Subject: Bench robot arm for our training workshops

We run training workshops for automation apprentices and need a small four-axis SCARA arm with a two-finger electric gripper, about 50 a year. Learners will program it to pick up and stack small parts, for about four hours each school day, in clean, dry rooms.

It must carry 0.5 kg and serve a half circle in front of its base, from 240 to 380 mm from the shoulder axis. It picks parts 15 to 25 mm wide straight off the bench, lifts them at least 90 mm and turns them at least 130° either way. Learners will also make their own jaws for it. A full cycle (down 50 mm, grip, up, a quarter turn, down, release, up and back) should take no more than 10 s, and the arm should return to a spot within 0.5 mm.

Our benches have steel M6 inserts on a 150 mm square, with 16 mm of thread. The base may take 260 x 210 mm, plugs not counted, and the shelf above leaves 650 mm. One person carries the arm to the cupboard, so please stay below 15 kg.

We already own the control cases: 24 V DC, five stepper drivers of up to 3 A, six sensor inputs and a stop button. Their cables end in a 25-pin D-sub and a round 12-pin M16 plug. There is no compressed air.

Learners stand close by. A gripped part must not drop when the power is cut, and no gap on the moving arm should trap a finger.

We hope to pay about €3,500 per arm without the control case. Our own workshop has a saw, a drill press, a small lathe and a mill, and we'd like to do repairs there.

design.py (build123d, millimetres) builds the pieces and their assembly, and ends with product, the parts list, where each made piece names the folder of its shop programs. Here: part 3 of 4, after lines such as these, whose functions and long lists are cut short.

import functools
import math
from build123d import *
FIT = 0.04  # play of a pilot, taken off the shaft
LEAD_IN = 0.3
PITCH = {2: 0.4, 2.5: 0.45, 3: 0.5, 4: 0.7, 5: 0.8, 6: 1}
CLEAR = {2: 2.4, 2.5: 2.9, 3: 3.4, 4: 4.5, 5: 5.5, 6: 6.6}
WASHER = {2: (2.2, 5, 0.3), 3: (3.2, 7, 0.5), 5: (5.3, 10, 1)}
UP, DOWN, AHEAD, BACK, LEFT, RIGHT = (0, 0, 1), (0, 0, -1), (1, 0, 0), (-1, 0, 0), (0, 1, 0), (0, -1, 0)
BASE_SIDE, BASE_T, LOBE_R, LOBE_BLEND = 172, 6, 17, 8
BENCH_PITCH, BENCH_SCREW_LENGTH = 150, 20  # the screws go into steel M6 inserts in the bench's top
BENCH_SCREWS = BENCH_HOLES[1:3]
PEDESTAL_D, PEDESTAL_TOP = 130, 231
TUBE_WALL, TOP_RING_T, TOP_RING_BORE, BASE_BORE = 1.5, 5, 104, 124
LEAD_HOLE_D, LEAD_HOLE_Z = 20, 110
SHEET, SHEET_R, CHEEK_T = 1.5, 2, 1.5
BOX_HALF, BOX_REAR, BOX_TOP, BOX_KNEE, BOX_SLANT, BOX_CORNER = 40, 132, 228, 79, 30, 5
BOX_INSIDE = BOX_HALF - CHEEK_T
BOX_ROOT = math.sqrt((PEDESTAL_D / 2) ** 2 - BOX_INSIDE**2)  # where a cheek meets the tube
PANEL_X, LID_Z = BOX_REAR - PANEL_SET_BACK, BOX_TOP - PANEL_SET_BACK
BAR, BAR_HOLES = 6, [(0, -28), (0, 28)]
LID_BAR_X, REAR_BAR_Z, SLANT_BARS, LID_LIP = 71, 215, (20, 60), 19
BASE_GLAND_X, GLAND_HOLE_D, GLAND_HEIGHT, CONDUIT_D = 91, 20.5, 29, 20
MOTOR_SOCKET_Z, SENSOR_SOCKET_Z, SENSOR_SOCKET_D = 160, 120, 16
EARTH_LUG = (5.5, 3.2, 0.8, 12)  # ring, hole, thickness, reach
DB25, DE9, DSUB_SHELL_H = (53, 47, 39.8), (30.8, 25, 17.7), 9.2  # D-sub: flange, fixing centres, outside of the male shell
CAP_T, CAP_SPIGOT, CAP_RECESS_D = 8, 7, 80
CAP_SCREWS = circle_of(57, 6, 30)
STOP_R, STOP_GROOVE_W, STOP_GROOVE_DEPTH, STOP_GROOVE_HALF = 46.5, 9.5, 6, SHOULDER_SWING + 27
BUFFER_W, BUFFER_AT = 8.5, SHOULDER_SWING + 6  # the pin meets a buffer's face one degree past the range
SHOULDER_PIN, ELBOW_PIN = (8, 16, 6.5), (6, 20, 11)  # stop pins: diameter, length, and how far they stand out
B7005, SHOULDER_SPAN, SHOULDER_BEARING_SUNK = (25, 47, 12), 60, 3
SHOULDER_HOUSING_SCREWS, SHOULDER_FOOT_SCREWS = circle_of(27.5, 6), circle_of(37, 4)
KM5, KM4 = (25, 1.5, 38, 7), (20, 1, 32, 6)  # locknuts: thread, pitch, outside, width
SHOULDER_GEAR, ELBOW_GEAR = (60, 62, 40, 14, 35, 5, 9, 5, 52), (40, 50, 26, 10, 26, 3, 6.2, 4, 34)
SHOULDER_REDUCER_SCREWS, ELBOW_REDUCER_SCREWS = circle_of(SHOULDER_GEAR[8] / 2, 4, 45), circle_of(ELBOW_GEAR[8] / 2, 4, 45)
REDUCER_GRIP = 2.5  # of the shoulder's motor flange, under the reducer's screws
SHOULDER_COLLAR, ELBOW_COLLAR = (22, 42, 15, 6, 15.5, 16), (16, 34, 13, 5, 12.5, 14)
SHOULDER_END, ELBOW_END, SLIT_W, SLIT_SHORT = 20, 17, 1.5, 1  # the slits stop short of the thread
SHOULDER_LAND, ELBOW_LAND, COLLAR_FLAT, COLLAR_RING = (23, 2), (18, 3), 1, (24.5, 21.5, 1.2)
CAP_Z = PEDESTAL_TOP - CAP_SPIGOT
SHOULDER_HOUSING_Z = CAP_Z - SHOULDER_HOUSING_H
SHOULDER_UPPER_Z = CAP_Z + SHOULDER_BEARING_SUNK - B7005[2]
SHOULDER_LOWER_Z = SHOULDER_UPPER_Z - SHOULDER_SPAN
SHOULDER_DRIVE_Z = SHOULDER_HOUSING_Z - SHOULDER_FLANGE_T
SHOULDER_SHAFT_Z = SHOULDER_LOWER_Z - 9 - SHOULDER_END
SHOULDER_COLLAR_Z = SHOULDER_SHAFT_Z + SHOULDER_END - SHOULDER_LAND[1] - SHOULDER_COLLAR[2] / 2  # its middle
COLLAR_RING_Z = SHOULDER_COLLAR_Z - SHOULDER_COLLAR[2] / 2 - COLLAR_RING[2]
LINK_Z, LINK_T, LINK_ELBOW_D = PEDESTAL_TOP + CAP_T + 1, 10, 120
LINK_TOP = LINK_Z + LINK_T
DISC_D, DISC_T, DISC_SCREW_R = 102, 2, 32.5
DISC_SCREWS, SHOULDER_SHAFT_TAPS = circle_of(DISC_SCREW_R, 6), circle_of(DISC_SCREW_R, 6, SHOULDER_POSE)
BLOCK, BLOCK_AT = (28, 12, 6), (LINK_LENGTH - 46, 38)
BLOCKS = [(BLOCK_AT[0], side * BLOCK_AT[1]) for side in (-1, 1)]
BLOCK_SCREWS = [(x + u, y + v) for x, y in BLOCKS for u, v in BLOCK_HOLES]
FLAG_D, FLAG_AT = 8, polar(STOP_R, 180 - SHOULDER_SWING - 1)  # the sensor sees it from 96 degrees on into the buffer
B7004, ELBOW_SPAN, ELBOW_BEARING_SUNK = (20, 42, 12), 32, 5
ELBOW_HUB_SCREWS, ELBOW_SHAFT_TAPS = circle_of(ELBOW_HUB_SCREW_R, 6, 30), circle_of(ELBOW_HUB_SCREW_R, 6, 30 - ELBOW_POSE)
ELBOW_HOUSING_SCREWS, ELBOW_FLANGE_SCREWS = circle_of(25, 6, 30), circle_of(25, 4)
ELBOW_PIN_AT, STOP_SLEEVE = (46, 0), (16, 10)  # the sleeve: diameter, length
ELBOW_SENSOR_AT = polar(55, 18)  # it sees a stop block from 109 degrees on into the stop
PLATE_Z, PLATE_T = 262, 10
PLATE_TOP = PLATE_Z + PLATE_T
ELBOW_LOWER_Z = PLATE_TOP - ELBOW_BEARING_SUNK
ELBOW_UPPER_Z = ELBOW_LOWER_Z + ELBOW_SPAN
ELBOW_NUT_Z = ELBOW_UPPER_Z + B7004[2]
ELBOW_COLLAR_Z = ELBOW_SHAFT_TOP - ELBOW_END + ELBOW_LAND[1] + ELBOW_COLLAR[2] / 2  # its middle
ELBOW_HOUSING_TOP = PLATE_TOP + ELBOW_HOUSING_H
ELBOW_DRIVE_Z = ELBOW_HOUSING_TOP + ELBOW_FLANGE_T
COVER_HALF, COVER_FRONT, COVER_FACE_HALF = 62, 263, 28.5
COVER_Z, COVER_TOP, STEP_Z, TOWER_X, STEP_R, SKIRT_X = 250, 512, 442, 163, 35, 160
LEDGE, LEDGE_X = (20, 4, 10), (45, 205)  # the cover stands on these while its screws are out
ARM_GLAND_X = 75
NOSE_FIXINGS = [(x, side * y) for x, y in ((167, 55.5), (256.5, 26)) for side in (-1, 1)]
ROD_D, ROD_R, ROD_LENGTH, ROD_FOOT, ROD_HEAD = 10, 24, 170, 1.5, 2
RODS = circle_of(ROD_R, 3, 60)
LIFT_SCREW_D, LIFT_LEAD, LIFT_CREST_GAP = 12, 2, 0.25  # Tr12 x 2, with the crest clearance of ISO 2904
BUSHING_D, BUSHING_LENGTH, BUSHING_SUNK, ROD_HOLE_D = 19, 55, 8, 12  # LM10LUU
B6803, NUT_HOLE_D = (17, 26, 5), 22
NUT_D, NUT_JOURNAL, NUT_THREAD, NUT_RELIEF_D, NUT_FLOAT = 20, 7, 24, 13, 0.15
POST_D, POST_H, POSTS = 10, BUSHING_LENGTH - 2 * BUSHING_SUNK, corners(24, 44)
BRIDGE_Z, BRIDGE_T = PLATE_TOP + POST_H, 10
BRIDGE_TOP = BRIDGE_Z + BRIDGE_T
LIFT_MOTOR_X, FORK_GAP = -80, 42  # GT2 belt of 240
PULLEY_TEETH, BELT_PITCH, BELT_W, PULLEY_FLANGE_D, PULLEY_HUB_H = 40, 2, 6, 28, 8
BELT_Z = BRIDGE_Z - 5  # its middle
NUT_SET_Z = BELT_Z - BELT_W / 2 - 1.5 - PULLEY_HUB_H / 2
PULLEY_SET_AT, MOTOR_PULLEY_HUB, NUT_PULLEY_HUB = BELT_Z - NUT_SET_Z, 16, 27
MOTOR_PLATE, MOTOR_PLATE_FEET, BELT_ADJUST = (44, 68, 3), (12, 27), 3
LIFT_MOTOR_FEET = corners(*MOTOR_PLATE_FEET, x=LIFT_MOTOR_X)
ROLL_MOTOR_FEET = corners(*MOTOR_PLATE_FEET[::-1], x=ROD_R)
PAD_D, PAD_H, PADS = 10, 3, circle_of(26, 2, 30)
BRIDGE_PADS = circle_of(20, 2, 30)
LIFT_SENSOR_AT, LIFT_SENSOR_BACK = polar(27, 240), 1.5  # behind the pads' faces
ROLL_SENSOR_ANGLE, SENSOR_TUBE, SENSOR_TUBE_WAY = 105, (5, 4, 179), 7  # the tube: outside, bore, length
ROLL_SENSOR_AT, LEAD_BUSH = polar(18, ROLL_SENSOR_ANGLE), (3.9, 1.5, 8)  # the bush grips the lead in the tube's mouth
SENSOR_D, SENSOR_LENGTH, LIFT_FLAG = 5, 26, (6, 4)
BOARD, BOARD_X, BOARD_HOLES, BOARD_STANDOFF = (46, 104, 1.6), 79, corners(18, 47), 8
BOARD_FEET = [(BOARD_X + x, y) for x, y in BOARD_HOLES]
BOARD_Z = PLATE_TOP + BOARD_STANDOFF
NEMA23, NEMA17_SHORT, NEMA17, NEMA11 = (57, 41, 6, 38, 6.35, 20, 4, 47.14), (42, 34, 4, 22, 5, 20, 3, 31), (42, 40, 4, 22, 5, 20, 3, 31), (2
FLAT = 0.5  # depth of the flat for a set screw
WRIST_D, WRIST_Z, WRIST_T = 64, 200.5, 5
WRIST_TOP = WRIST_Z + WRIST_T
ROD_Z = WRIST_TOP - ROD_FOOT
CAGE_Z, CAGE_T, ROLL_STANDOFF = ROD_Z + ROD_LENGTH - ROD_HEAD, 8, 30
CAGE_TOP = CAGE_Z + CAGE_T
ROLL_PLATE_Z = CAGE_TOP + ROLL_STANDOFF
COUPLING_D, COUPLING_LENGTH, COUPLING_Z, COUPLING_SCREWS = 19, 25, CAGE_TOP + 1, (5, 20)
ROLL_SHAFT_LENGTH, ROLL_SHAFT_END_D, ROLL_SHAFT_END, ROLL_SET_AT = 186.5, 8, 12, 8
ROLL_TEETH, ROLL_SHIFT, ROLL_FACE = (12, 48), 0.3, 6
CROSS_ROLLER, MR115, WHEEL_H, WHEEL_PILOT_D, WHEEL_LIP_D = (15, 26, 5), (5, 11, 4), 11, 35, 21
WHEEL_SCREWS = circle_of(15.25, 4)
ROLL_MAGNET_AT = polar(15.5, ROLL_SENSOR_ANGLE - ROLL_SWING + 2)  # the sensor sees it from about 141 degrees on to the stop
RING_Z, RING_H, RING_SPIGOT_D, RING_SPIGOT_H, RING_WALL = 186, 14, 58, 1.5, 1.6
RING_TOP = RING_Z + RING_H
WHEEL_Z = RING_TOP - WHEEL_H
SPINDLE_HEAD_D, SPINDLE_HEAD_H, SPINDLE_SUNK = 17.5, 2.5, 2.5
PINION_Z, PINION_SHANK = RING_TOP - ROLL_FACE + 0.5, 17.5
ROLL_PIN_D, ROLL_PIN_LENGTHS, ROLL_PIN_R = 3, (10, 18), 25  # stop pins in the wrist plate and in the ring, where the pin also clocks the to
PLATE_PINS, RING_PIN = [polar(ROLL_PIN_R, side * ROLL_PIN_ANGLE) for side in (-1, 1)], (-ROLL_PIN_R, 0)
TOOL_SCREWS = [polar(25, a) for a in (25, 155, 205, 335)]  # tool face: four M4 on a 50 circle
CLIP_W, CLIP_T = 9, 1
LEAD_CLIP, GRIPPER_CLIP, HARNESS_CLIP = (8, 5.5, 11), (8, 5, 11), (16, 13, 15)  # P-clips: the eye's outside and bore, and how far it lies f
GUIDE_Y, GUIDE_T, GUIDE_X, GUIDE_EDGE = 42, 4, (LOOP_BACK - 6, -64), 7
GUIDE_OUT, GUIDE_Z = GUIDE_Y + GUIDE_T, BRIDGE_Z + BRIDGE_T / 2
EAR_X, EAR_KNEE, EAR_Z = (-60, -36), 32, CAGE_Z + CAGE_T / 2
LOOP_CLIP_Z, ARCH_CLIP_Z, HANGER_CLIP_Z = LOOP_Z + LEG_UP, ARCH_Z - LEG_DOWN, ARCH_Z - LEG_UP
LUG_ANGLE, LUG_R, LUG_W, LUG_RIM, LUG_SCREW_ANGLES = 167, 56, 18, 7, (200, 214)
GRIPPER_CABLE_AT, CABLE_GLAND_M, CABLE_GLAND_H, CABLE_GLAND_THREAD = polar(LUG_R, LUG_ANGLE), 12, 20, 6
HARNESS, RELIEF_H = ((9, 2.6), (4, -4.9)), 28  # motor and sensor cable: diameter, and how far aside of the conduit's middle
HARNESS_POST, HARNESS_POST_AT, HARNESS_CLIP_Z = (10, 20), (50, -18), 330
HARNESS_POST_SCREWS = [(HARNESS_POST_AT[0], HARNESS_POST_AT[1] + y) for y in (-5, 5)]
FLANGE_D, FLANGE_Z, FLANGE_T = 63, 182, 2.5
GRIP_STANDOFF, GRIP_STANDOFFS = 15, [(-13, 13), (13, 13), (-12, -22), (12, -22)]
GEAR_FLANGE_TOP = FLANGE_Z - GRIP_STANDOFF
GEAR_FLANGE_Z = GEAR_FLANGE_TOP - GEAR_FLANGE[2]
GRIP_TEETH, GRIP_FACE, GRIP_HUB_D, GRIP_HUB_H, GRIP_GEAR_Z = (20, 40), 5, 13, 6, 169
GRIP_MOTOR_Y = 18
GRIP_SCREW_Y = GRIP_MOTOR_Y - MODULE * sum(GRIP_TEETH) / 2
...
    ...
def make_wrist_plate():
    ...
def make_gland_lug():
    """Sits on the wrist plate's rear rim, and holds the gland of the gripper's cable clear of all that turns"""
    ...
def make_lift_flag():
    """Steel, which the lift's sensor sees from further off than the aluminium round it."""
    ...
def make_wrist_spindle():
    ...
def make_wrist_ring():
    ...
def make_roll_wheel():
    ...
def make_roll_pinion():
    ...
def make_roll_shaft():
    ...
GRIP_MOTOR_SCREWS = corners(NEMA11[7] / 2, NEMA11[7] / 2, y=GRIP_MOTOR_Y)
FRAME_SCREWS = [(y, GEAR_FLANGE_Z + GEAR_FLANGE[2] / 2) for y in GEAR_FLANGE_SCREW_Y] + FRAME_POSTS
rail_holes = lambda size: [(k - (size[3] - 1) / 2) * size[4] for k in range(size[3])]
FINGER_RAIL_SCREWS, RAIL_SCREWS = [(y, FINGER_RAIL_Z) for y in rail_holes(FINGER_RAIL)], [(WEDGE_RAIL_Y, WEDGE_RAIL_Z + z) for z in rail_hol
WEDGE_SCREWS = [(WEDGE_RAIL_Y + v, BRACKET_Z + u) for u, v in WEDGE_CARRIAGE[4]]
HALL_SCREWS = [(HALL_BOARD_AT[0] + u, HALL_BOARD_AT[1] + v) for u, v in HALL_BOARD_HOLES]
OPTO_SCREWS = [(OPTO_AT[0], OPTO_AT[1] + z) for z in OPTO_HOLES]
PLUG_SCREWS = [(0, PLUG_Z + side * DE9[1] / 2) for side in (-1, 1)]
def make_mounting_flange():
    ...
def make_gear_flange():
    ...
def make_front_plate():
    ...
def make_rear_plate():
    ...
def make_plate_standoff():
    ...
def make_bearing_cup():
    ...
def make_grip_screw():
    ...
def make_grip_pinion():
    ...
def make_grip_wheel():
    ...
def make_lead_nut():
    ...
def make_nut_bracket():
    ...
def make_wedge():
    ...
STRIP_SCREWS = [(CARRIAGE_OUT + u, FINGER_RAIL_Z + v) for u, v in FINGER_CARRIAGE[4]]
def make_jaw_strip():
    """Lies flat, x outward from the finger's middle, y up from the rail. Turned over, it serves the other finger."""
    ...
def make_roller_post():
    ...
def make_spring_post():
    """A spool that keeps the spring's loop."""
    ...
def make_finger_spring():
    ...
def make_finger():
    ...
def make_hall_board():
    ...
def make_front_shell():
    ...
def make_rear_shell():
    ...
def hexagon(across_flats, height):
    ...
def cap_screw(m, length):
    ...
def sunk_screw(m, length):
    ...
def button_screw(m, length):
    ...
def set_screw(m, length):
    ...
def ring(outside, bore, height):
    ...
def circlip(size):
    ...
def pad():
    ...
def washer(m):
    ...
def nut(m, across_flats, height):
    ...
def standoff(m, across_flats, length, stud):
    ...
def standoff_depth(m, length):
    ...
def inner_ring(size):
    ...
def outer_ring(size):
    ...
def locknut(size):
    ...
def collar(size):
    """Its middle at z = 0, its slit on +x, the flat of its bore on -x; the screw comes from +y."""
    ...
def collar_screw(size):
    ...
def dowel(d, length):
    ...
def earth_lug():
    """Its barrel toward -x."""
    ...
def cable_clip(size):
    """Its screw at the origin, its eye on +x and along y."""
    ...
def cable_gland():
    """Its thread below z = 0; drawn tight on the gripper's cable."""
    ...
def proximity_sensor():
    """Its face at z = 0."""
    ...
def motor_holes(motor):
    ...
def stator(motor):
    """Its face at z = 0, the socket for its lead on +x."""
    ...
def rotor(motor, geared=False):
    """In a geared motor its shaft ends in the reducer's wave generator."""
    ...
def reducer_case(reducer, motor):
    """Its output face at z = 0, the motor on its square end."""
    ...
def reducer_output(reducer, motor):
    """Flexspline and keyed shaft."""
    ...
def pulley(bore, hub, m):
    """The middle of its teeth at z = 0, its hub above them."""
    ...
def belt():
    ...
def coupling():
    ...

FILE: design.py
def lift_screw():
    d, root = LIFT_SCREW_D - FIT, LIFT_SCREW_D - LIFT_LEAD - 2 * LIFT_CREST_GAP
    groove = outline([(root / 2, -0.3), (d / 2 + 0.2, -0.68), (d / 2 + 0.2, 0.68), (root / 2, 0.3)], Plane.XZ)
    with BuildPart() as turn:
        sweep(groove, Edge.make_helix(LIFT_LEAD, LIFT_LEAD, root / 2), is_frenet=True)
    with BuildPart() as piece:
        revolve(section([(0, 0), (d, 0, LEAD_IN), (d, ROD_LENGTH, LEAD_IN), (0, ROD_LENGTH)]), Axis.Z)
        with Locations(*[Pos(0, 0, z) * Rot(0, 0, 90) for z in range(-5, ROD_LENGTH + LIFT_LEAD, LIFT_LEAD)]):
            add(turn.part, mode=Mode.SUBTRACT)
        holes([at(0, 0, 0, DOWN), at(0, 0, ROD_LENGTH)], 5, 12)
    return piece.part


def rail_section(size, play=0):
    half, height = size[0] / 2 + play, size[1]
    side = [(half, 0), (half, height - 2.2), (half - 0.6, height - 1.6), (half, height - 1), (half, height + play)]
    return outline(side + [(-y, z) for y, z in side[::-1]], Plane.YZ)


def rail(size):
    _, height, length, _, _, m, head, depth = size
    with BuildPart() as piece:
        extrude(rail_section(size), length / 2, both=True)
        cut([at(x, 0, height) for x in rail_holes(size)], (head, 0), (head, -depth), (CLEAR[m], -depth), (CLEAR[m], -height), (0, -height))
    return piece.part


def carriage(size, on_rail):
    length, width, top, gap, spots, depth = size
    with BuildPart() as piece:
        block((-length / 2, length / 2), (-width / 2, width / 2), (gap, top))
        extrude(rail_section(on_rail, 0.02), length, both=True, mode=Mode.SUBTRACT)
        holes(on(spots, top), on_rail[5], depth)
    return piece.part


def dsub(size):
    """Its flange's front at z = 0, the shell above, the solder cups below; the 25-pin one's fixing holes are tapped M3."""
    flange, centres, shell = size
    with BuildPart() as piece:
        with BuildSketch():
            RectangleRounded(flange, 12.5, 1)
        extrude(amount=-1)
        extrude(dsub_outline(shell, DSUB_SHELL_H), 6, UP)
        block((0.5 - shell / 2, shell / 2 - 0.5), (-4, 4), (-6, -1))
        if size == DB25:
            with Locations(*[(side * centres / 2, 0, -2.5) for side in (-1, 1)]):
                Cylinder(2.7, 3)
        holes([at(side * centres / 2, 0, 0) for side in (-1, 1)], 3 if size == DB25 else 3.2, 4)
    return piece.part


def plug_hood():
    """A DE-9 socket in its angled hood; the face that meets the jack posts at z = 0, the cable's outlet on -x."""
    with BuildPart() as piece:
        with BuildSketch():
            RectangleRounded(DE9[0], HOOD_W, 2)
        extrude(amount=2)
        with BuildSketch(Plane.XY.offset(2)):
            RectangleRounded(HOOD_H, HOOD_W, 2)
        extrude(amount=HOOD_LENGTH - 2)
        holes([at(-HOOD_H / 2, 0, HOOD_OUTLET, BACK)], GRIPPER_CLIP[1], 6)
        extrude(dsub_outline(DE9[2] + 0.2, DSUB_SHELL_H + 0.2), 1.2, UP, mode=Mode.SUBTRACT)
        holes([at(z - PLUG_Z, 0, 2) for _, z in PLUG_SCREWS], CLEAR[3], 2)
    return piece.part


def round_socket():
    with BuildPart() as piece:
        revolve(section([(0, -14), (12, -14), (12, -9), (SENSOR_SOCKET_D, -9), (SENSOR_SOCKET_D, 0), (19, 0), (19, 2), (SENSOR_SOCKET_D, 2), (SENSOR_SOCKET_D, 7, 0.5), (13, 7), (13, 1), (0, 1)]), Axis.Z)
    return piece.part


@functools.cache
def gland():
    """For a 20 mm conduit; its thread below z = 0."""
    with BuildPart() as piece:
        add(hexagon(25, 5))
        revolve(section([(0, -10), (20, -10, 0.5), (20, 0), (24, 0), (24, 10), (26, 11), (26, GLAND_HEIGHT, 2), (0, GLAND_HEIGHT)]), Axis.Z)
        with Locations((0, 0, GLAND_HEIGHT - 9)), PolarLocations(13, 12):
            Box(1.4, 2, 13)
        holes([at(0, 0, GLAND_HEIGHT)], CONDUIT_D + 0.5, 18)
        holes([at(0, 0, GLAND_HEIGHT)], 15, GLAND_HEIGHT + 10)
    return piece.part


@functools.cache
def strain_relief():
    """Screws on to a conduit gland as its locknut; its dome nut squeezes an insert with a hole for each cable of the harness."""
    with BuildPart() as piece:
        add(hexagon(24, 11))
        revolve(section([(0, 11), (20, 11), (20, 14), (24, 14), (24, RELIEF_H, 3), (0, RELIEF_H)]), Axis.Z)
        holes([at(0, 0, 0, DOWN)], 20, 10)
        for d, aside in HARNESS:
            holes([at(0, -aside, RELIEF_H)], d, RELIEF_H)
    return piece.part


def grommet(hole, bore, wall):
    with BuildPart() as piece:
        revolve(section([(bore, -1.5), (hole + 4, -1.5, 0.5), (hole + 4, 0), (hole, 0), (hole, wall), (hole + 4, wall), (hole + 4, wall + 1.5, 0.5), (bore, wall + 1.5)]), Axis.Z)
    return piece.part


def optical_sensor():
    """Stands on z = 0; its slot opens toward +x and straddles the wedge's vane."""
    middle = FRAME_X + WEDGE_X - WEDGE_T / 2
    with BuildPart() as piece:
        block((-2.5, 2.5), (-4.5, 4.5), (0, middle + 6.5))
        block((2.5, 9), (-3, 3), (middle - 6.5, middle + 6.5))
        block((2.5, 9), (-3, 3), (middle - 2.5, middle + 2.5), Mode.SUBTRACT)
        holes([at(0, y, 0, DOWN) for y in OPTO_HOLES], 2, 6)
    return piece.part


# ================================================================ assembly
def side_on(x, y, z, way=AHEAD):
    """For pieces that lie flat and stand upright in the gripper: their y goes up, their z along way."""
    return WRIST * Location(Plane((x, y, z), x_dir=(0, way[0], 0), z_dir=way))


def radial(radius, z):
    """A set screw on +x of a hub."""
    return at(radius, 0, z, AHEAD)


def placed(frame, places, piece):
    return [frame * place * piece for place in places]


SHOULDER_DRIVE, ELBOW_DRIVE = BASE * Pos(0, 0, SHOULDER_DRIVE_Z), FORE * Pos(0, 0, ELBOW_DRIVE_Z) * FLIP

LIFT_MOTOR = WRIST * Pos(LIFT_MOTOR_X, 0, BRIDGE_TOP + MOTOR_PLATE[2]) * FLIP
ROLL_MOTOR = WRIST * Pos(ROD_R, 0, ROLL_PLATE_Z + MOTOR_PLATE[2]) * FLIP
ROLL_TURN, PINION_TURN = 180 + 180 / ROLL_TEETH[0], 180 / GRIP_TEETH[0]  # the gears stand tooth to gap
ROLL_AXIS = WRIST * Pos(ROD_R, 0) * Rot(0, 0, ROLL_TURN)
NUT_AXIS, PULLEY_AXIS = WRIST * Rot(0, 0, 120), WRIST * Pos(LIFT_MOTOR_X, 0) * Rot(0, 0, 180)
GRIP_MOTOR_AXIS, GRIP_SCREW_AXIS = WRIST * Pos(0, GRIP_MOTOR_Y) * Rot(0, 0, PINION_TURN), WRIST * Pos(0, GRIP_SCREW_Y)
SIDES = (-1, 1)
STRIPS = [side_on(STRIP_X + STRIP_T / 2, side * FINGER_Y, FINGER_RAIL_Z, (side, 0, 0)) for side in SIDES]
outward = lambda spots: [(side * (FINGER_Y + u), z) for side in SIDES for u, z in spots]
ROLLERS, FRAME_OUT = outward([(CARRIAGE_OUT, ROLLER_Z)]), FRAME_X + FRAME_T
PLUG_X = -FRAME_OUT - PLUG_POST - 1
PANEL_IN = PANEL_X - SHEET
EARTH_X, EARTH_Z = PANEL_IN - SHEET - BAR / 2, REAR_BAR_Z + BAR / 2
SHOULDER_CLAMP, ELBOW_CLAMP = BASE * Pos(0, 0, SHOULDER_COLLAR_Z), FORE * Pos(0, 0, ELBOW_COLLAR_Z)
BUFFERS = [Pos(0, 0, PEDESTAL_TOP + CAP_T - STOP_GROOVE_DEPTH) * Rot(0, 0, 180 + BUFFER_AT), Pos(0, 0, PEDESTAL_TOP + CAP_T) * Rot(0, 0, 180 - BUFFER_AT) * FLIP]
ELBOW_STOP = FORE * Pos(*ELBOW_PIN_AT, PLATE_Z - ELBOW_PIN[2])
LIFT_FEET, ROLL_FEET = on(LIFT_MOTOR_FEET, BRIDGE_TOP + MOTOR_PLATE[2]), on(ROLL_MOTOR_FEET, ROLL_PLATE_Z + MOTOR_PLATE[2])
# The clips of each loop, on its guide and on the cage
LEAD_CLIPS = [at(LOOP_CLIP_HOLE[0], -GUIDE_OUT, LOOP_CLIP_Z, RIGHT) * Rot(0, 0, 180), Pos(0, 0, CAGE_Z) * EAR_TAPS[0]]
GRIPPER_CLIPS = [at(ARCH_CLIP_HOLE[0], GUIDE_OUT, ARCH_CLIP_Z, LEFT) * Rot(0, 0, 180), at(HANGER_CLIP_HOLE[0], GUIDE_OUT, HANGER_CLIP_Z, LEFT)]
POST_CLIP = Pos(*HARNESS_POST_AT, PLATE_TOP) * POST_CLIP_TAP
CLIPS = [*[WRIST * clip for clip in LEAD_CLIPS + GRIPPER_CLIPS], FORE * POST_CLIP]
SHOULDER_SENSOR_Z, ELBOW_SENSOR_Z, LIFT_SENSOR_Z = PEDESTAL_TOP + CAP_T, LINK_TOP + BLOCK[2] + 1.5, PLATE_Z - PAD_H + LIFT_SENSOR_BACK

if __name__ == "__main__":
    cheek, bar, post, rod = make_box_cheek(), make_box_bar(), make_bridge_post(), make_guide_rod()
    side, motor_plate, finger, jaw_strip = make_cover_side(), make_motor_plate(), make_finger(), make_jaw_strip()
    assembly = Compound(children=[
        BASE * make_base_plate(),  # Base plate-1
        BASE * Pos(0, 0, BASE_T) * make_pedestal_tube(),  # Pedestal tube-1
        BASE * Pos(0, 0, PEDESTAL_TOP - TOP_RING_T) * make_top_ring(),  # Top ring-1
        *placed(BASE, [at(BOX_ROOT, y, BOX_KNEE, RIGHT) for y in (-BOX_INSIDE, BOX_HALF)], cheek),  # Box cheek
        *placed(BASE, [at(LID_BAR_X, 0, LID_Z - SHEET), Pos(PANEL_IN - SHEET, 0, REAR_BAR_Z) * Rot(0, 90, 0), *[SLANT.location * Pos(s, 0, -SHEET) for s in SLANT_BARS]], bar),  # Box bar
        *placed(BASE, on(BENCH_SCREWS, BASE_T), button_screw(6, BENCH_SCREW_LENGTH)),  # Bench screw
        BASE * at(PEDESTAL_D / 2 - TUBE_WALL - 1, 0, LEAD_HOLE_Z, AHEAD) * grommet(LEAD_HOLE_D, 14, TUBE_WALL + 1),  # Pedestal grommet-1
        BASE * Pos(EARTH_X, 0, EARTH_Z) * earth_lug(),  # Earth lug-1
        BASE * Pos(EARTH_X, 0, EARTH_Z + EARTH_LUG[2]) * cap_screw(3, 6),  # Earth screw-1
        BASE * Pos(0, 0, LID_Z) * make_box_lid(),  # Box lid-1
        *placed(BASE, on(BAR_HOLES, LID_Z, x=LID_BAR_X), button_screw(3, 8)),  # Lid screw
        BASE * Pos(BASE_GLAND_X, 0, LID_Z) * Rot(0, 0, 30) * gland(),  # Base gland-1
        BASE * at(BASE_GLAND_X, 0, LID_Z - SHEET, DOWN) * strain_relief(),  # Base strain relief-1
        BASE * make_connector_panel(),  # Connector panel-1
        *placed(BASE, across(REAR_SCREWS, PANEL_X) + SLANT_SCREWS, cap_screw(3, 8)),  # Panel screw
        BASE * at(PANEL_IN, 0, MOTOR_SOCKET_Z, AHEAD) * dsub(DB25),  # Motor socket-1
        *placed(BASE, across(SOCKET_SCREWS, PANEL_X), standoff(3, 5, PLUG_POST, 5)),  # Socket post
        BASE * at(PANEL_X, 0, SENSOR_SOCKET_Z, AHEAD) * round_socket(),  # Sensor socket-1
        BASE * at(PANEL_IN, 0, SENSOR_SOCKET_Z, BACK) * nut(SENSOR_SOCKET_D, 19, 3),  # Socket nut-1

        BASE * Pos(0, 0, CAP_Z) * make_pedestal_cap(),  # Pedestal cap-1
        *placed(BASE, BUFFERS, make_stop_buffer()),  # Stop buffer
        *placed(BASE, on(CAP_SCREWS, PEDESTAL_TOP + CAP_T - sunk(5)), cap_screw(5, 8)),  # Cap screw
        BASE * Pos(0, 0, SHOULDER_HOUSING_Z) * make_shoulder_housing(),  # Shoulder housing-1
        *placed(BASE, on(SHOULDER_HOUSING_SCREWS, PEDESTAL_TOP), sunk_screw(4, 16)),  # Shoulder housing screw
        *placed(BASE, [Pos(0, 0, z) for z in (SHOULDER_LOWER_Z, SHOULDER_UPPER_Z)], outer_ring(B7005)),  # Shoulder bearing outer
        *placed(BASE, [Pos(0, 0, z) for z in (SHOULDER_LOWER_Z, SHOULDER_UPPER_Z)], inner_ring(B7005)),  # Shoulder bearing inner
        BASE * Pos(0, 0, SHOULDER_LOWER_Z + B7005[2]) * make_shoulder_spacer(),  # Shoulder spacer-1
        LINK * Pos(0, 0, SHOULDER_LOWER_Z + B7005[2]) * make_shoulder_inner_spacer(),  # Shoulder inner spacer-1
        BASE * Pos(0, 0, SHOULDER_SHAFT_Z) * make_shoulder_shaft(),  # Shoulder shaft-1
        LINK * Pos(0, 0, SHOULDER_LOWER_Z) * FLIP * locknut(KM5),  # Shoulder locknut-1
        SHOULDER_CLAMP * collar(SHOULDER_COLLAR),  # Shoulder collar-1
        SHOULDER_CLAMP * collar_screw(SHOULDER_COLLAR),  # Shoulder collar screw-1
        BASE * Pos(0, 0, COLLAR_RING_Z) * Rot(0, 0, 180) * circlip(COLLAR_RING),  # Collar circlip-1
        SHOULDER_DRIVE * make_shoulder_motor_flange(),  # Shoulder motor flange-1
        *placed(BASE, on(SHOULDER_FOOT_SCREWS, SHOULDER_DRIVE_Z, DOWN), cap_screw(5, 16)),  # Shoulder flange screw
        *placed(BASE, on(SHOULDER_REDUCER_SCREWS, SHOULDER_DRIVE_Z + REDUCER_GRIP), cap_screw(5, 12)),  # Shoulder reducer screw
        SHOULDER_DRIVE * reducer_case(SHOULDER_GEAR, NEMA23),  # Shoulder reducer-1
        SHOULDER_DRIVE * reducer_output(SHOULDER_GEAR, NEMA23),  # Shoulder output-1
        SHOULDER_DRIVE * Pos(0, 0, -SHOULDER_GEAR[1]) * stator(NEMA23),  # Shoulder stator-1
        SHOULDER_DRIVE * Pos(0, 0, -SHOULDER_GEAR[1]) * rotor(NEMA23, True),  # Shoulder rotor-1
        BASE * at(STOP_R, 0, SHOULDER_SENSOR_Z, DOWN) * proximity_sensor(),  # Shoulder sensor-1
        BASE * at(STOP_R, 0, CAP_Z, DOWN) * nut(SENSOR_D, 8, 2.5),  # Shoulder sensor nut-1

        LINK * Pos(0, 0, LINK_Z) * make_first_link(),  # First link-1
        LINK * Pos(0, 0, LINK_TOP) * make_shoulder_disc(),  # Shoulder disc-1
        *placed(LINK, on(DISC_SCREWS, LINK_TOP + DISC_T), washer(5)),  # Disc washer
        *placed(LINK, on(DISC_SCREWS, LINK_TOP + DISC_T + WASHER[5][2]), cap_screw(5, 20)),  # Disc screw
        LINK * Pos(STOP_R, 0, LINK_Z - SHOULDER_PIN[2]) * dowel(*SHOULDER_PIN[:2]),  # Shoulder stop pin-1
        LINK * Pos(*FLAG_AT, LINK_Z) * dowel(FLAG_D, LINK_T),  # Shoulder flag-1
        *placed(LINK, on(BLOCKS, LINK_TOP), make_stop_block()),  # Stop block
        *placed(LINK, on(BLOCK_SCREWS, LINK_Z + sunk(4), DOWN), cap_screw(4, 10)),  # Block screw
        FORE * Pos(0, 0, LINK_TOP) * make_elbow_shaft(),  # Elbow shaft-1
        *placed(ELBOW, on(ELBOW_HUB_SCREWS, LINK_Z + sunk(5), DOWN), cap_screw(5, 12)),  # Elbow shaft screw
        ELBOW * Pos(0, 0, ELBOW_NUT_Z) * locknut(KM4),  # Elbow locknut-1
        ELBOW_CLAMP * collar(ELBOW_COLLAR),  # Elbow collar-1
        ELBOW_CLAMP * collar_screw(ELBOW_COLLAR),  # Elbow collar screw-1
        *placed(FORE, [Pos(0, 0, z) for z in (ELBOW_LOWER_Z, ELBOW_UPPER_Z)], outer_ring(B7004)),  # Elbow bearing outer
        *placed(FORE, [Pos(0, 0, z) for z in (ELBOW_LOWER_Z, ELBOW_UPPER_Z)], inner_ring(B7004)),  # Elbow bearing inner
        FORE * Pos(0, 0, ELBOW_LOWER_Z + B7004[2]) * make_elbow_spacer(),  # Elbow spacer-1
        ELBOW * Pos(0, 0, ELBOW_LOWER_Z + B7004[2]) * make_elbow_inner_spacer(),  # Elbow inner spacer-1
        FORE * Pos(0, 0, PLATE_TOP) * make_elbow_housing(),  # Elbow housing-1
        *placed(FORE, on(ELBOW_HOUSING_SCREWS, PLATE_Z, DOWN), sunk_screw(4, 20)),  # Elbow housing screw
        FORE * Pos(0, 0, ELBOW_HOUSING_TOP) * make_elbow_motor_flange(),  # Elbow motor flange-1
        *placed(FORE, on(ELBOW_FLANGE_SCREWS, ELBOW_DRIVE_Z), cap_screw(4, 16)),  # Elbow flange screw
        *placed(FORE, on(ELBOW_REDUCER_SCREWS, ELBOW_HOUSING_TOP, DOWN), cap_screw(4, 12)),  # Elbow reducer screw
        ELBOW_DRIVE * reducer_case(ELBOW_GEAR, NEMA17_SHORT),  # Elbow reducer-1
        ELBOW_DRIVE * reducer_output(ELBOW_GEAR, NEMA17_SHORT),  # Elbow output-1
        ELBOW_DRIVE * Pos(0, 0, -ELBOW_GEAR[1]) * stator(NEMA17_SHORT),  # Elbow stator-1
        ELBOW_DRIVE * Pos(0, 0, -ELBOW_GEAR[1]) * rotor(NEMA17_SHORT, True),  # Elbow rotor-1

        FORE * Pos(0, 0, PLATE_Z) * make_forearm_plate(),  # Forearm plate-1
        FORE * Pos(0, 0, COVER_Z) * make_nose_plate(),  # Nose plate-1
        *placed(FORE, on(NOSE_FIXINGS, PLATE_TOP), cap_screw(3, 16)),  # Nose plate screw
        ELBOW_STOP * dowel(*ELBOW_PIN[:2]),  # Elbow stop pin-1
        ELBOW_STOP * ring(STOP_SLEEVE[0], ELBOW_PIN[0] + FIT, STOP_SLEEVE[1]),  # Stop sleeve-1
        *placed(WORLD, [FORE * Pos(*ELBOW_SENSOR_AT, ELBOW_SENSOR_Z), WRIST * Pos(*LIFT_SENSOR_AT, LIFT_SENSOR_Z)], proximity_sensor()),  # Arm sensor
        *placed(WORLD, [FORE * Pos(*ELBOW_SENSOR_AT, PLATE_TOP), WRIST * Pos(*LIFT_SENSOR_AT, PLATE_TOP)], nut(SENSOR_D, 8, 2.5)),  # Arm sensor nut
        *placed(WRIST, on(POSTS, PLATE_TOP), post),  # Bridge post
        *placed(WRIST, on(POSTS, PLATE_Z + sunk(4), DOWN), cap_screw(4, 16)),  # Post screw
        WRIST * Pos(0, 0, BRIDGE_Z) * make_bridge(),  # Bridge-1
        *placed(WRIST, on(POSTS, BRIDGE_TOP), cap_screw(4, 20)),  # Bridge screw
        *placed(WRIST, on(RODS, PLATE_TOP - BUSHING_SUNK), sleeve(BUSHING_D - 0.01, ROD_D + 0.01, BUSHING_LENGTH, 0.5)),  # Linear bushing
        *placed(WRIST, on(PADS, PLATE_Z) + on(BRIDGE_PADS, BRIDGE_TOP, DOWN), pad()),  # Stop pad
        *placed(WRIST, [Pos(0, 0, z) for z in (PLATE_TOP - B6803[2], BRIDGE_Z)], outer_ring(B6803)),  # Nut bearing outer
        *placed(WRIST, [Pos(0, 0, z) for z in (PLATE_TOP - B6803[2], BRIDGE_Z)], inner_ring(B6803)),  # Nut bearing inner
        NUT_AXIS * Pos(0, 0, PLATE_TOP) * make_lift_nut(),  # Lift nut-1
        NUT_AXIS * Pos(0, 0, BELT_Z) * FLIP * pulley(NUT_D, NUT_PULLEY_HUB, 3),  # Nut pulley-1
        NUT_AXIS * radial(NUT_D / 2 - FLAT + 4, NUT_SET_Z) * set_screw(3, 4),  # Nut pulley screw-1
        WRIST * Pos(0, 0, BELT_Z) * belt(),  # Lift belt-1
        PULLEY_AXIS * Pos(0, 0, BELT_Z) * pulley(NEMA17[4], MOTOR_PULLEY_HUB, 4),  # Motor pulley-1
        PULLEY_AXIS * radial(NEMA17[4] / 2 - FLAT + 6, BELT_Z + PULLEY_SET_AT) * set_screw(4, 6),  # Motor pulley screw-1
        PULLEY_AXIS * Pos(0, 0, BELT_Z - BELT_W / 2 - 1.5) * make_hand_socket(),  # Hand socket-1
        *placed(WRIST, [Pos(LIFT_MOTOR_X, 0, BRIDGE_TOP), Pos(ROD_R, 0, ROLL_PLATE_Z) * Rot(0, 0, 90)], motor_plate),  # Motor plate
        *placed(WORLD, [motor * Rot(0, 0, 180) for motor in (LIFT_MOTOR, ROLL_MOTOR)], stator(NEMA17)),  # Arm stator
        LIFT_MOTOR * Rot(0, 0, 180) * rotor(NEMA17),  # Lift rotor-1
        ROLL_MOTOR * Rot(0, 0, -ROLL_TURN) * rotor(NEMA17),  # Roll rotor-1
        *placed(WORLD, [motor * place for motor in (LIFT_MOTOR, ROLL_MOTOR) for place in on(motor_holes(NEMA17), MOTOR_PLATE[2])], cap_screw(3, 6)),  # Motor screw
        *placed(WRIST, LIFT_FEET + ROLL_FEET, cap_screw(4, 10)),  # Motor plate screw
        WRIST * at(0, -GUIDE_Y, GUIDE_Z, RIGHT) * make_loop_guide(),  # Loop guide-1
        WRIST * at(0, GUIDE_OUT, GUIDE_Z, RIGHT) * make_arch_guide(),  # Arch guide-1
        WRIST * at(0, GUIDE_OUT, EAR_Z, RIGHT) * make_clip_hanger(),  # Clip hanger-1
        *placed(WRIST, [Pos(0, 0, z) * tap * Pos(0, 0, GUIDE_T) for z, taps in ((BRIDGE_Z, GUIDE_TAPS), (CAGE_Z, EAR_TAPS[1:])) for tap in taps], sunk_screw(4, 12)),  # Guide screw
        FORE * Pos(*HARNESS_POST_AT, PLATE_TOP) * make_harness_post(),  # Harness post-1
        *placed(FORE, on(HARNESS_POST_SCREWS, PLATE_Z, DOWN), sunk_screw(4, 20)),  # Harness post screw
        *placed(WRIST, LEAD_CLIPS, cable_clip(LEAD_CLIP)),  # Cable clip
        *placed(WRIST, GRIPPER_CLIPS, cable_clip(GRIPPER_CLIP)),  # Arch clip
        FORE * POST_CLIP * cable_clip(HARNESS_CLIP),  # Harness clip-1
        *placed(WORLD, [clip * Pos(0, 0, CLIP_T) for clip in CLIPS], cap_screw(4, 8)),  # Clip screw
        *placed(FORE, on(BOARD_FEET, PLATE_TOP), standoff(3, 5, BOARD_STANDOFF, 6)),  # Board standoff
        FORE * Pos(BOARD_X, 0, BOARD_Z) * make_junction_board(),  # Junction board-1
        *placed(FORE, on(BOARD_FEET, BOARD_Z + BOARD[2]), cap_screw(3, 6)),  # Board screw

        FORE * Pos(0, 0, COVER_Z) * make_cover_front(),  # Cover front-1
        *placed(FORE, [at(0, y, COVER_Z, RIGHT) for y in (COVER_HALF, SHEET - COVER_HALF)], side),  # Cover side
        *placed(FORE, [Pos(x, way * (COVER_HALF - SHEET - LEDGE[1] / 2), PLATE_TOP) for way in (1, -1) for x in LEDGE_X], make_cover_ledge()),  # Cover ledge
        FORE * Pos(0, 0, PLATE_Z) * make_cover_back(),  # Cover back-1
        FORE * Pos(0, 0, STEP_Z) * make_cover_roof(),  # Cover roof-1
        *placed(FORE, sum(edge_screws(COVER_OUT), []), washer(3)),  # Cover washer
        *placed(FORE, edge_screws(COVER_OUT + WASHER[3][2])[0], cap_screw(3, 8)),  # Cover screw
        *placed(FORE, edge_screws(COVER_OUT + WASHER[3][2])[1], cap_screw(3, 6)),  # Skirt screw
        FORE * Pos(ARM_GLAND_X, 0, STEP_Z) * gland(),  # Arm gland-1
        FORE * at(ARM_GLAND_X, 0, STEP_Z - SHEET, DOWN) * Rot(0, 0, 180) * strain_relief(),  # Arm strain relief-1

        *placed(WRIST, on(RODS, ROD_Z), rod),  # Guide rod
        WRIST * Pos(0, 0, ROD_Z) * lift_screw(),  # Lift screw-1
        WRIST * Pos(0, 0, CAGE_Z) * make_cage_plate(),  # Cage plate-1
        WRIST * Pos(*ROLL_SENSOR_AT, WRIST_Z) * make_sensor_tube(),  # Sensor tube-1
        WRIST * Pos(*ROLL_SENSOR_AT, CAGE_TOP - LEAD_BUSH[2]) * ring(*LEAD_BUSH),  # Lead bush-1
        *placed(WRIST, on(RODS, CAGE_TOP), cap_screw(4, 16)),  # Rod head screw
        WRIST * Pos(0, 0, CAGE_TOP) * cap_screw(5, 16),  # Cage screw-1
        *placed(WRIST, on(ROLL_MOTOR_FEET, CAGE_TOP), standoff(4, 7, ROLL_STANDOFF, 7)),  # Roll standoff
        WRIST * Pos(0, 0, WRIST_Z) * make_wrist_plate(),  # Wrist plate-1
        *placed(WRIST, on(RODS, WRIST_Z, DOWN), sunk_screw(4, 12)),  # Rod foot screw
        WRIST * Pos(0, 0, WRIST_Z) * make_gland_lug(),  # Gland lug-1
        *placed(WRIST * Pos(0, 0, WRIST_Z), lug_screws(WRIST_D / 2 + LUG_RIM), cap_screw(3, 12)),  # Lug screw
        WRIST * at(*GRIPPER_CABLE_AT, WRIST_Z, DOWN) * cable_gland(),  # Cable gland-1
        WRIST * Pos(*ROLL_SENSOR_AT, WRIST_Z) * ring(SENSOR_TUBE[1] - 0.1, 0, 10),  # Roll sensor-1
        WRIST * Pos(*LIFT_SENSOR_AT, WRIST_TOP - LIFT_FLAG[1]) * make_lift_flag(),  # Lift flag-1
        *placed(WRIST, on(PLATE_PINS, WRIST_TOP - ROLL_PIN_LENGTHS[0]), dowel(ROLL_PIN_D, ROLL_PIN_LENGTHS[0])),  # Roll stop pin
        WRIST * Pos(0, 0, WHEEL_Z - SPINDLE_HEAD_H) * make_wrist_spindle(),  # Wrist spindle-1
        WRIST * at(0, 0, WHEEL_Z - SPINDLE_HEAD_H, DOWN) * sunk_screw(5, 25),  # Spindle screw-1
        WRIST * Pos(0, 0, WHEEL_Z) * inner_ring(CROSS_ROLLER),  # Wrist bearing inner-1
        WRIST * Pos(0, 0, WHEEL_Z) * outer_ring(CROSS_ROLLER),  # Wrist bearing outer-1
        ROLL_AXIS * Pos(0, 0, WRIST_TOP - MR115[2]) * outer_ring(MR115),  # Pinion bearing outer-1
        ROLL_AXIS * Pos(0, 0, WRIST_TOP - MR115[2]) * inner_ring(MR115),  # Pinion bearing inner-1
        ROLL_AXIS * Pos(0, 0, PINION_Z) * make_roll_pinion(),  # Roll pinion-1
        ROLL_AXIS * Pos(0, 0, WRIST_TOP) * make_roll_shaft(),  # Roll shaft-1
        ROLL_AXIS * radial(ROD_D / 2, WRIST_TOP + ROLL_SET_AT) * set_screw(2.5, 3),  # Pinion screw-1
        ROLL_AXIS * Pos(0, 0, COUPLING_Z) * coupling(),  # Coupling-1
        *placed(ROLL_AXIS, [radial(d / 2 - FLAT + 6, COUPLING_Z + z) for d, z in zip((ROLL_SHAFT_END_D, NEMA17[4]), COUPLING_SCREWS)], set_screw(4, 6)),  # Coupling screw
        WRIST * Pos(0, 0, WHEEL_Z) * make_roll_wheel(),  # Roll wheel-1
        WRIST * Pos(*ROLL_MAGNET_AT, RING_TOP - 2) * sleeve(3, 0, 2, 0.2),  # Roll magnet-1
        WRIST * Pos(0, 0, RING_Z) * make_wrist_ring(),  # Wrist ring-1
        WRIST * Pos(*RING_PIN, RING_TOP - 1 - ROLL_PIN_LENGTHS[1]) * dowel(ROLL_PIN_D, ROLL_PIN_LENGTHS[1]),  # Ring stop pin-1
        *placed(WRIST, on(WHEEL_SCREWS, RING_Z - RING_SPIGOT_H, DOWN), sunk_screw(2.5, 10)),  # Wheel screw

        WRIST * Pos(0, 0, FLANGE_Z) * make_mounting_flange(),  # Mounting flange-1
        *placed(WRIST, on(TOOL_SCREWS, FLANGE_Z, DOWN), cap_screw(4, 10)),  # Tool screw
        *placed(WRIST, on(GRIP_STANDOFFS, FLANGE_Z + FLANGE_T), sunk_screw(2.5, 8)),  # Flange screw
        *placed(WRIST, on(GRIP_STANDOFFS, GEAR_FLANGE_TOP), standoff(2.5, 4, GRIP_STANDOFF, 5)),  # Flange standoff
        WRIST * Pos(0, 0, GEAR_FLANGE_Z) * make_gear_flange(),  # Gear flange-1
        WRIST * Pos(0, GRIP_MOTOR_Y, GEAR_FLANGE_Z) * stator(NEMA11),  # Grip stator-1
        GRIP_MOTOR_AXIS * Pos(0, 0, GEAR_FLANGE_Z) * rotor(NEMA11),  # Grip rotor-1
        *placed(WRIST, on(GRIP_MOTOR_SCREWS, GEAR_FLANGE_TOP), cap_screw(2.5, 10)),  # Grip motor screw
        GRIP_MOTOR_AXIS * Pos(0, 0, GRIP_GEAR_Z) * make_grip_pinion(),  # Grip pinion-1
        GRIP_SCREW_AXIS * Pos(0, 0, GRIP_GEAR_Z) * make_grip_wheel(),  # Grip wheel-1
        *placed(WORLD, [axis * radial(NEMA11[4] / 2 - FLAT + 6, GRIP_GEAR_Z + GRIP_HUB_H / 2) for axis in (GRIP_MOTOR_AXIS, GRIP_SCREW_AXIS)], set_screw(3, 6)),  # Gear screw

        GRIP_SCREW_AXIS * Pos(0, 0, CUP_Z) * make_bearing_cup(),  # Bearing cup-1
        *placed(GRIP_SCREW_AXIS, [Pos(0, 0, GRIP_BEARING_Z + k * B685[2]) for k in (0, 1)], outer_ring(B685)),  # Screw bearing outer
        *placed(GRIP_SCREW_AXIS, [Pos(0, 0, GRIP_BEARING_Z + k * B685[2]) for k in (0, 1)], inner_ring(B685)),  # Screw bearing inner
        GRIP_SCREW_AXIS * Pos(0, 0, GRIP_BEARING_Z - INNER_CLIP[2]) * circlip(INNER_CLIP),  # Cup circlip-1
        GRIP_SCREW_AXIS * Pos(0, 0, GRIP_BEARING_Z + 2 * B685[2]) * circlip(OUTER_CLIP),  # Screw circlip-1
        GRIP_SCREW_AXIS * Pos(0, 0, GRIP_SCREW_Z) * make_grip_screw(),  # Grip screw-1
        GRIP_SCREW_AXIS * Pos(0, 0, BRACKET_Z + BRACKET_H / 2) * make_lead_nut(),  # Lead nut-1
        WRIST * Pos(0, 0, BRACKET_Z) * make_nut_bracket(),  # Nut bracket-1
        side_on(WEDGE_X - WEDGE_T, 0, ROLLER_Z) * make_wedge(),  # Wedge-1
        *placed(WRIST, across(WEDGE_SCREWS, WEDGE_X - WEDGE_T, BACK), cap_screw(2, 20)),  # Wedge screw
        side_on(FRAME_X, 0, FRAME_Z) * make_front_plate(),  # Front plate-1
        side_on(-FRAME_X, 0, FRAME_Z, BACK) * make_rear_plate(),  # Rear plate-1
        *placed(WRIST, across(FRAME_POSTS, -FRAME_X), make_plate_standoff()),  # Plate standoff
        *placed(WRIST, across(FRAME_SCREWS, FRAME_OUT), sunk_screw(3, 8)),  # Front plate screw
        *placed(WRIST, across(FRAME_SCREWS, -FRAME_OUT, BACK), sunk_screw(3, 8)),  # Rear plate screw
        side_on(FRAME_X, 0, FINGER_RAIL_Z, BACK) * rail(FINGER_RAIL),  # Finger rail-1
        side_on(FRAME_X, WEDGE_RAIL_Y, WEDGE_RAIL_Z, BACK) * Rot(0, 0, 90) * rail(WEDGE_RAIL),  # Wedge rail-1
        *placed(WRIST, across(FINGER_RAIL_SCREWS, FRAME_X - FINGER_RAIL[1] + FINGER_RAIL[7], BACK), cap_screw(3, 6)),  # Finger rail screw
        *placed(WRIST, across(RAIL_SCREWS, FRAME_X - WEDGE_RAIL[1] + WEDGE_RAIL[7], BACK), cap_screw(2, 5)),  # Rail screw
        *placed(WORLD, [side_on(FRAME_X, y, z, BACK) for y, z in outward([(CARRIAGE_OUT, FINGER_RAIL_Z)])], carriage(FINGER_CARRIAGE, FINGER_RAIL)),  # Finger carriage
        side_on(FRAME_X, WEDGE_RAIL_Y, BRACKET_Z, BACK) * Rot(0, 0, 90) * carriage(WEDGE_CARRIAGE, WEDGE_RAIL),  # Wedge carriage-1
        *placed(WORLD, STRIPS, jaw_strip),  # Jaw strip
        *placed(WRIST, across(outward(STRIP_SCREWS), STRIP_X, BACK), button_screw(3, 6)),  # Strip screw
        *placed(WRIST, across(ROLLERS, STRIP_X, BACK), make_roller_post()),  # Roller post
        *placed(WRIST, across(ROLLERS, STRIP_X - ROLLER_POST_H, BACK), sleeve(B623[1], B623[0], B623[2])),  # Roller
        *placed(WRIST, across(ROLLERS, STRIP_X - ROLLER_POST_H - B623[2], BACK), cap_screw(3, 16)),  # Roller screw
        *placed(WRIST, across(outward([(SPRING_OUT, SPRING_Z)]), STRIP_X, BACK), make_spring_post()),  # Spring post
        WRIST * at(SPRING_X, -SPRING_LENGTH / 2, SPRING_Z, LEFT) * make_finger_spring(),  # Finger spring-1
        WRIST * at(STRIP_X + 0.5, -FINGER_Y - MAGNET_OUT, SPRING_Z, AHEAD) * sleeve(3, 0, 8, 0.2),  # Finger magnet-1
        *placed(WRIST, [Pos(0, side * FINGER_Y, FINGER_Z) for side in SIDES], finger),  # Finger
        *placed(WRIST, across(outward([(0, z) for z in FINGER_SCREW_Z]), CARRIAGE_X), cap_screw(3, 10)),  # Finger screw
        *placed(WRIST, across(HALL_SCREWS, FRAME_X, BACK), washer(2)),  # Hall board washer
        side_on(FRAME_X - WASHER[2][2], *HALL_BOARD_AT, BACK) * make_hall_board(),  # Hall board-1
        *placed(WRIST, across(HALL_SCREWS, FRAME_X - WASHER[2][2] - HALL_BOARD[2], BACK), cap_screw(2, 4)),  # Hall board screw
        side_on(-FRAME_X, *OPTO_AT) * optical_sensor(),  # Optical sensor-1
        *placed(WRIST, across(OPTO_SCREWS, -FRAME_OUT, BACK), sunk_screw(2, 8)),  # Optical sensor screw
        *placed(WRIST, across(PLUG_SCREWS, -FRAME_OUT, BACK), standoff(3, 5, PLUG_POST, 3)),  # Plug post
        side_on(PLUG_X, 0, PLUG_Z, BACK) * Rot(0, 0, 90) * dsub(DE9),  # Gripper plug-1
        *placed(WRIST, across(PLUG_SCREWS, PLUG_X, BACK), standoff(3, 5, PLUG_POST, 5)),  # Jack post
        side_on(PLUG_X - PLUG_POST, 0, PLUG_Z, BACK) * Rot(0, 0, 90) * plug_hood(),  # Plug hood-1
        *placed(WRIST, across(PLUG_SCREWS, PLUG_X - PLUG_POST - 2, BACK), cap_screw(3, 6)),  # Hood screw
        WRIST * Pos(0, 0, SHELL_Z) * make_front_shell(),  # Front shell-1
        WRIST * Pos(0, 0, SHELL_Z) * Rot(0, 0, 180) * make_rear_shell(),  # Rear shell-1
        *placed(WRIST, across(SHELL_SCREWS, SHELL_DEPTH) + across(SHELL_SCREWS, -SHELL_DEPTH, BACK), sunk_screw(2.5, 5)),  # Shell screw
    ])

    def made(name, material, finish, **more):
        return {"folder": name.lower().replace(" ", "_"), "material": material, "finish": finish, **more}

    def thread(male, d, start, end, pitch=None):
        return {"male": male, "d": d, "pitch": pitch or PITCH[d], "from": list(start), "to": list(end)}

    def bores(spots, d, start, end):
        return [thread(False, d, (x, y, start), (x, y, end)) for x, y in spots]

    def unit(name, grams, finish="steel", material="steel", **more):
        return {"bought": name, "grams": grams, "finish": finish, "material": material, **more}

    def stock(name, **more):
        return {"bought": name, **more}

    def bright(name):
        return stock(name, finish="stainless steel")

    def spacer(m, length, stud, grams, finish="nickel", material="brass"):
        return unit(f"hex standoff M{m}x{length}, male-female", grams, finish, material, threads=[thread(True, m, (0, 0, 0), (0, 0, -stud)), *bores([(0, 0)], m, length, length - standoff_depth(m, length))])

    def side_thread(d, radius, z, bore):
        return thread(False, d, (radius, 0, z), (bore / 2, 0, z))

    def clamping_collar(size, grams):
        bore, outside, width, m, radius, _ = size
        return unit(f"one-piece clamping collar {bore}x{outside}x{width}, D bore", grams, "blackened steel", threads=[thread(False, m, (radius, -SLIT_W / 2, 0), (radius, -math.sqrt(outside**2 / 4 - radius**2), 0))])

    def spot(frame, x, y, z):
        return [round(v, 3) for v in (frame * Pos(x, y, z)).position]

    def way(frame, direction):
        return [round(a - b, 6) for a, b in zip((frame * Pos(direction)).position, frame.position)]

    AL, SHEET_AL, STEEL, THIN_STEEL = "aluminium 6061-T6", "aluminium 5052-H32", "mild steel S235", "steel DC01"
    STAINLESS, BRASS, BRONZE = "stainless steel 303", "brass C360", "phosphor bronze"
    WHITE, BLACK, ANODISED, BARE = "white paint", "#1c1c1e paint", "black anodised", "aluminium"
    SHOULDER_UNIT = "stepper motor 57x41 24 V 2.8 A 0.55 N m with strain wave reducer size 17, 50:1"
    ELBOW_UNIT = "stepper motor 42x34 24 V 1.3 A 0.28 N m with strain wave reducer size 11, 50:1"
    SHOULDER_BEARING, ELBOW_BEARING = [f"angular-contact ball bearing {size}, matched for light preload" for size in ("7005 2RS 25x47x12", "7004 2RS 20x42x12")]
    WRIST_BEARING = "crossed roller bearing 15x26x5, preloaded"
    ARM_MOTOR, GRIP_MOTOR = "stepper motor NEMA 17 42x40 24 V 1.7 A 0.42 N m", "stepper motor NEMA 11 28x45 24 V 0.95 A 0.075 N m"
    sensor = lambda reach: unit(f"inductive proximity sensor M5x0.5 24 V NPN NC, range {reach}", 4, threads=[thread(True, SENSOR_D, (0, 0, 0), (0, 0, SENSOR_LENGTH), 0.5)])
    GLAND = unit("conduit gland M20x1.5 for 20 mm conduit", 12, "black plastic", "PA6", threads=[thread(True, 20, (0, 0, 0), (0, 0, -10), 1.5)])
    RELIEF = unit("strain relief cable gland with inside thread M20x1.5, insert for cables of 9 and 4", 11, "black plastic", "PA6", threads=[thread(False, 20, (0, 0, 0), (0, 0, 10), 1.5)])
    clip_unit = lambda size, grams: unit(f"rubber-lined P-clip {size[1]}, band {CLIP_W}, for M4", grams)
    carriage_unit = lambda name, grams, size, m: unit(f"linear guide carriage {name}", grams, threads=bores(size[4], m, size[2], size[2] - size[5]))
    NUT_TOP = POST_H + NUT_JOURNAL

    # Each piece: its name, the body of each of its copies, and what it is.
    base, link, fore, cage, hand = ["base"], ["link"], ["forearm"], ["cage"], ["hand"]
    nut_body, lift_rotor, roll_shaft, grip_screw, wedge = ["lift nut"], ["lift rotor"], ["roll shaft"], ["grip screw"], ["wedge"]
    jaws = lambda each=1: ["left finger"] * each + ["right finger"] * each
    MADE = [
        ("Base plate", base, STEEL, WHITE), ("Pedestal tube", base, STEEL, WHITE), ("Top ring", base, STEEL, WHITE), ("Box cheek", base * 2, THIN_STEEL, WHITE),
        ("Box bar", base * 4, STEEL, WHITE), ("Box lid", base, SHEET_AL, BLACK), ("Connector panel", base, SHEET_AL, WHITE),
        ("Pedestal cap", base, AL, ANODISED), ("Shoulder housing", base, AL, BARE), ("Shoulder spacer", base, AL, BARE), ("Shoulder motor flange", base, AL, BARE),
        ("Stop buffer", base * 2, "TPU", "black rubber"), ("Shoulder inner spacer", link, AL, BARE), ("Elbow inner spacer", link, AL, BARE),
        ("Shoulder shaft", link, "steel C45", "blackened steel"), ("First link", link, AL, ANODISED), ("Shoulder disc", link, AL, ANODISED),
        ("Stop block", link * 2, STEEL, "blackened steel"), ("Elbow shaft", link, "steel C45", "blackened steel"),
        ("Elbow housing", fore, AL, BARE), ("Elbow spacer", fore, AL, BARE), ("Elbow motor flange", fore, AL, BARE),
        ("Forearm plate", fore, AL, ANODISED), ("Nose plate", fore, AL, ANODISED), ("Bridge post", fore * 4, AL, BARE), ("Bridge", fore, AL, BARE),
        ("Motor plate", fore + cage, AL, BARE), ("Junction board", fore, "FR4", "green plastic"), ("Lift nut", nut_body, BRONZE, "bronze"), ("Hand socket", lift_rotor, STAINLESS, "stainless steel"),
        ("Loop guide", fore, AL, BARE), ("Arch guide", fore, AL, BARE), ("Harness post", fore, AL, BARE), ("Clip hanger", cage, AL, BARE), ("Gland lug", cage, AL, ANODISED),
        ("Cover front", fore, SHEET_AL, WHITE), ("Cover side", fore * 2, SHEET_AL, WHITE), ("Cover back", fore, SHEET_AL, WHITE), ("Cover roof", fore, SHEET_AL, WHITE), ("Cover ledge", fore * 4, AL, WHITE),
        ("Guide rod", cage * 3, "hardened shaft steel", "chrome"), ("Cage plate", cage, AL, BARE), ("Wrist plate", cage, AL, BARE), ("Wrist spindle", cage, STAINLESS, "stainless steel"),
        ("Lift flag", cage, STEEL, "blackened steel"), ("Sensor tube", cage, "stainless steel 304", "stainless steel"),
        ("Roll pinion", roll_shaft, "steel C45", "blackened steel"), ("Roll shaft", roll_shaft, "aluminium 7075-T6", BARE), ("Roll wheel", hand, BRASS, "brass"), ("Wrist ring", hand, AL, BARE),
        ("Mounting flange", hand, AL, ANODISED), ("Gear flange", hand, AL, BARE), ("Front plate", hand, AL, BARE), ("Rear plate", hand, AL, BARE), ("Plate standoff", hand * len(FRAME_POSTS), AL, BARE),
        ("Bearing cup", hand, AL, BARE), ("Grip pinion", ["grip rotor"], BRASS, "brass"), ("Grip wheel", grip_screw, BRASS, "brass"), ("Grip screw", grip_screw, STAINLESS, "stainless steel"),
        ("Lead nut", wedge, BRONZE, "bronze"), ("Nut bracket", wedge, AL, BARE), ("Wedge", wedge, "steel C45", "blackened steel"),
        ("Jaw strip", jaws(), STEEL, "blackened steel"), ("Roller post", jaws(), STAINLESS, "stainless steel"), ("Spring post", jaws(), STAINLESS, "stainless steel"),
        ("Finger spring", jaws()[:1], "spring steel", "steel"), ("Finger", jaws(), AL, BARE), ("Hall board", hand, "FR4", "green plastic"),
        ("Front shell", hand, "PA12", WHITE), ("Rear shell", hand, "PA12", WHITE),
    ]
    PLANNED_THREADS = {
        "Grip screw": [thread(True, GRIP_SCREW_M, (0, 0, 0), (0, 0, GRIP_BEARING_Z - GRIP_SCREW_Z - GRIP_COLLAR_H - 2))],
        "Lead nut": [thread(False, GRIP_SCREW_M, (0, 0, LEAD_NUT_COLLAR[1]), (0, 0, -LEAD_NUT_H))],
        "Lift nut": [thread(False, LIFT_SCREW_D, (0, 0, NUT_TOP), (0, 0, NUT_TOP - NUT_THREAD), LIFT_LEAD)],
    }
    BOUGHT = [
        ("Bench screw", base * 2, stock("ISO7380 M6x20", finish="blackened steel")),
        ("Pedestal grommet", base, unit("rubber grommet 20x14", 2, "black rubber", "rubber")),
        ("Earth lug", base, unit("toothed ring terminal M3", 0.5, "nickel", "brass")), ("Earth screw", base, stock("ISO4762 M3x6")),
        ("Lid screw", base * 2, bright("ISO7380 M3x8")), ("Base gland", base, GLAND), ("Base strain relief", base, RELIEF), ("Panel screw", base * 6, bright("ISO4762 M3x8")),
        ("Motor socket", base, unit("D-sub 25 panel connector, 5 A a pin, with M3 nuts", 14, threads=bores([(y, 0) for y, _ in SOCKET_SCREWS], 3, 0, -4))),
        ("Socket post", base * 2, spacer(3, PLUG_POST, 5, 1)),
        ("Sensor socket", base, unit("round panel connector M16, 12 pins", 12, "nickel", "brass", threads=[thread(True, SENSOR_SOCKET_D, (0, 0, 0), (0, 0, -9), 1)])),
        ("Socket nut", base, unit("connector nut M16x1", 3, "nickel", "brass", threads=[thread(False, SENSOR_SOCKET_D, (0, 0, 0), (0, 0, 3), 1)])),
        ("Cap screw", base * 6, stock("ISO4762 M5x8")), ("Shoulder housing screw", base * 6, stock("ISO10642 M4x16")),
        ("Shoulder bearing outer", base * 2, unit(SHOULDER_BEARING, 52)), ("Shoulder bearing inner", link * 2, unit(SHOULDER_BEARING, 28)),
        ("Shoulder locknut", link, unit("shaft nut KM5 M25x1.5", 28, threads=[thread(False, KM5[0], (0, 0, 0), (0, 0, KM5[3]), KM5[1])])),
        ("Shoulder collar", link, clamping_collar(SHOULDER_COLLAR, 105)), ("Shoulder collar screw", link, stock("ISO4762 M6x16")),
        ("Collar circlip", link, unit("snap ring without lugs for a shaft, SW 22", 1, material="spring steel", flexible=True)),
        ("Shoulder flange screw", base * 4, stock("ISO4762 M5x16")), ("Shoulder reducer screw", base * 4, stock("ISO4762 M5x12")),
        ("Shoulder reducer", base, unit(SHOULDER_UNIT, 440, BARE, threads=bores(SHOULDER_REDUCER_SCREWS, 5, 0, -11))), ("Shoulder output", link, unit(SHOULDER_UNIT, 220)),
        ("Shoulder stator", base, unit(SHOULDER_UNIT, 350, BLACK)), ("Shoulder rotor", ["shoulder rotor"], unit(SHOULDER_UNIT, 130)),
        ("Shoulder sensor", base, sensor(1.5)), ("Shoulder sensor nut", base, stock("ISO4035 M5x0.5")),
        ("Disc washer", link * 6, stock("ISO7089 M5")), ("Disc screw", link * 6, bright("ISO4762 M5x20")),
        ("Shoulder stop pin", link, stock("ISO2338 8x16")), ("Shoulder flag", link, stock("ISO2338 8x10")),
        ("Block screw", link * 4, stock("ISO4762 M4x10")), ("Elbow shaft screw", link * 6, stock("ISO4762 M5x12")),
        ("Elbow locknut", link, unit("shaft nut KM4 M20x1", 19, threads=[thread(False, KM4[0], (0, 0, 0), (0, 0, KM4[3]), KM4[1])])),
        ("Elbow collar", link, clamping_collar(ELBOW_COLLAR, 64)), ("Elbow collar screw", link, stock("ISO4762 M5x14")),
        ("Elbow bearing outer", fore * 2, unit(ELBOW_BEARING, 45)), ("Elbow bearing inner", link * 2, unit(ELBOW_BEARING, 23)),
        ("Elbow housing screw", fore * 6, stock("ISO10642 M4x20")), ("Elbow flange screw", fore * 4, stock("ISO4762 M4x16")), ("Elbow reducer screw", fore * 4, stock("ISO4762 M4x12")),
        ("Elbow reducer", fore, unit(ELBOW_UNIT, 165, BARE, threads=bores(ELBOW_REDUCER_SCREWS, 4, 0, -9))), ("Elbow output", link, unit(ELBOW_UNIT, 75)),
        ("Elbow stator", fore, unit(ELBOW_UNIT, 170, BLACK)), ("Elbow rotor", ["elbow rotor"], unit(ELBOW_UNIT, 55)),
        ("Elbow stop pin", fore, stock("ISO2338 6x20")), ("Stop sleeve", fore, unit("polyurethane buffer sleeve 16x6x10, 90 Shore A", 2, "black rubber", "TPU")),
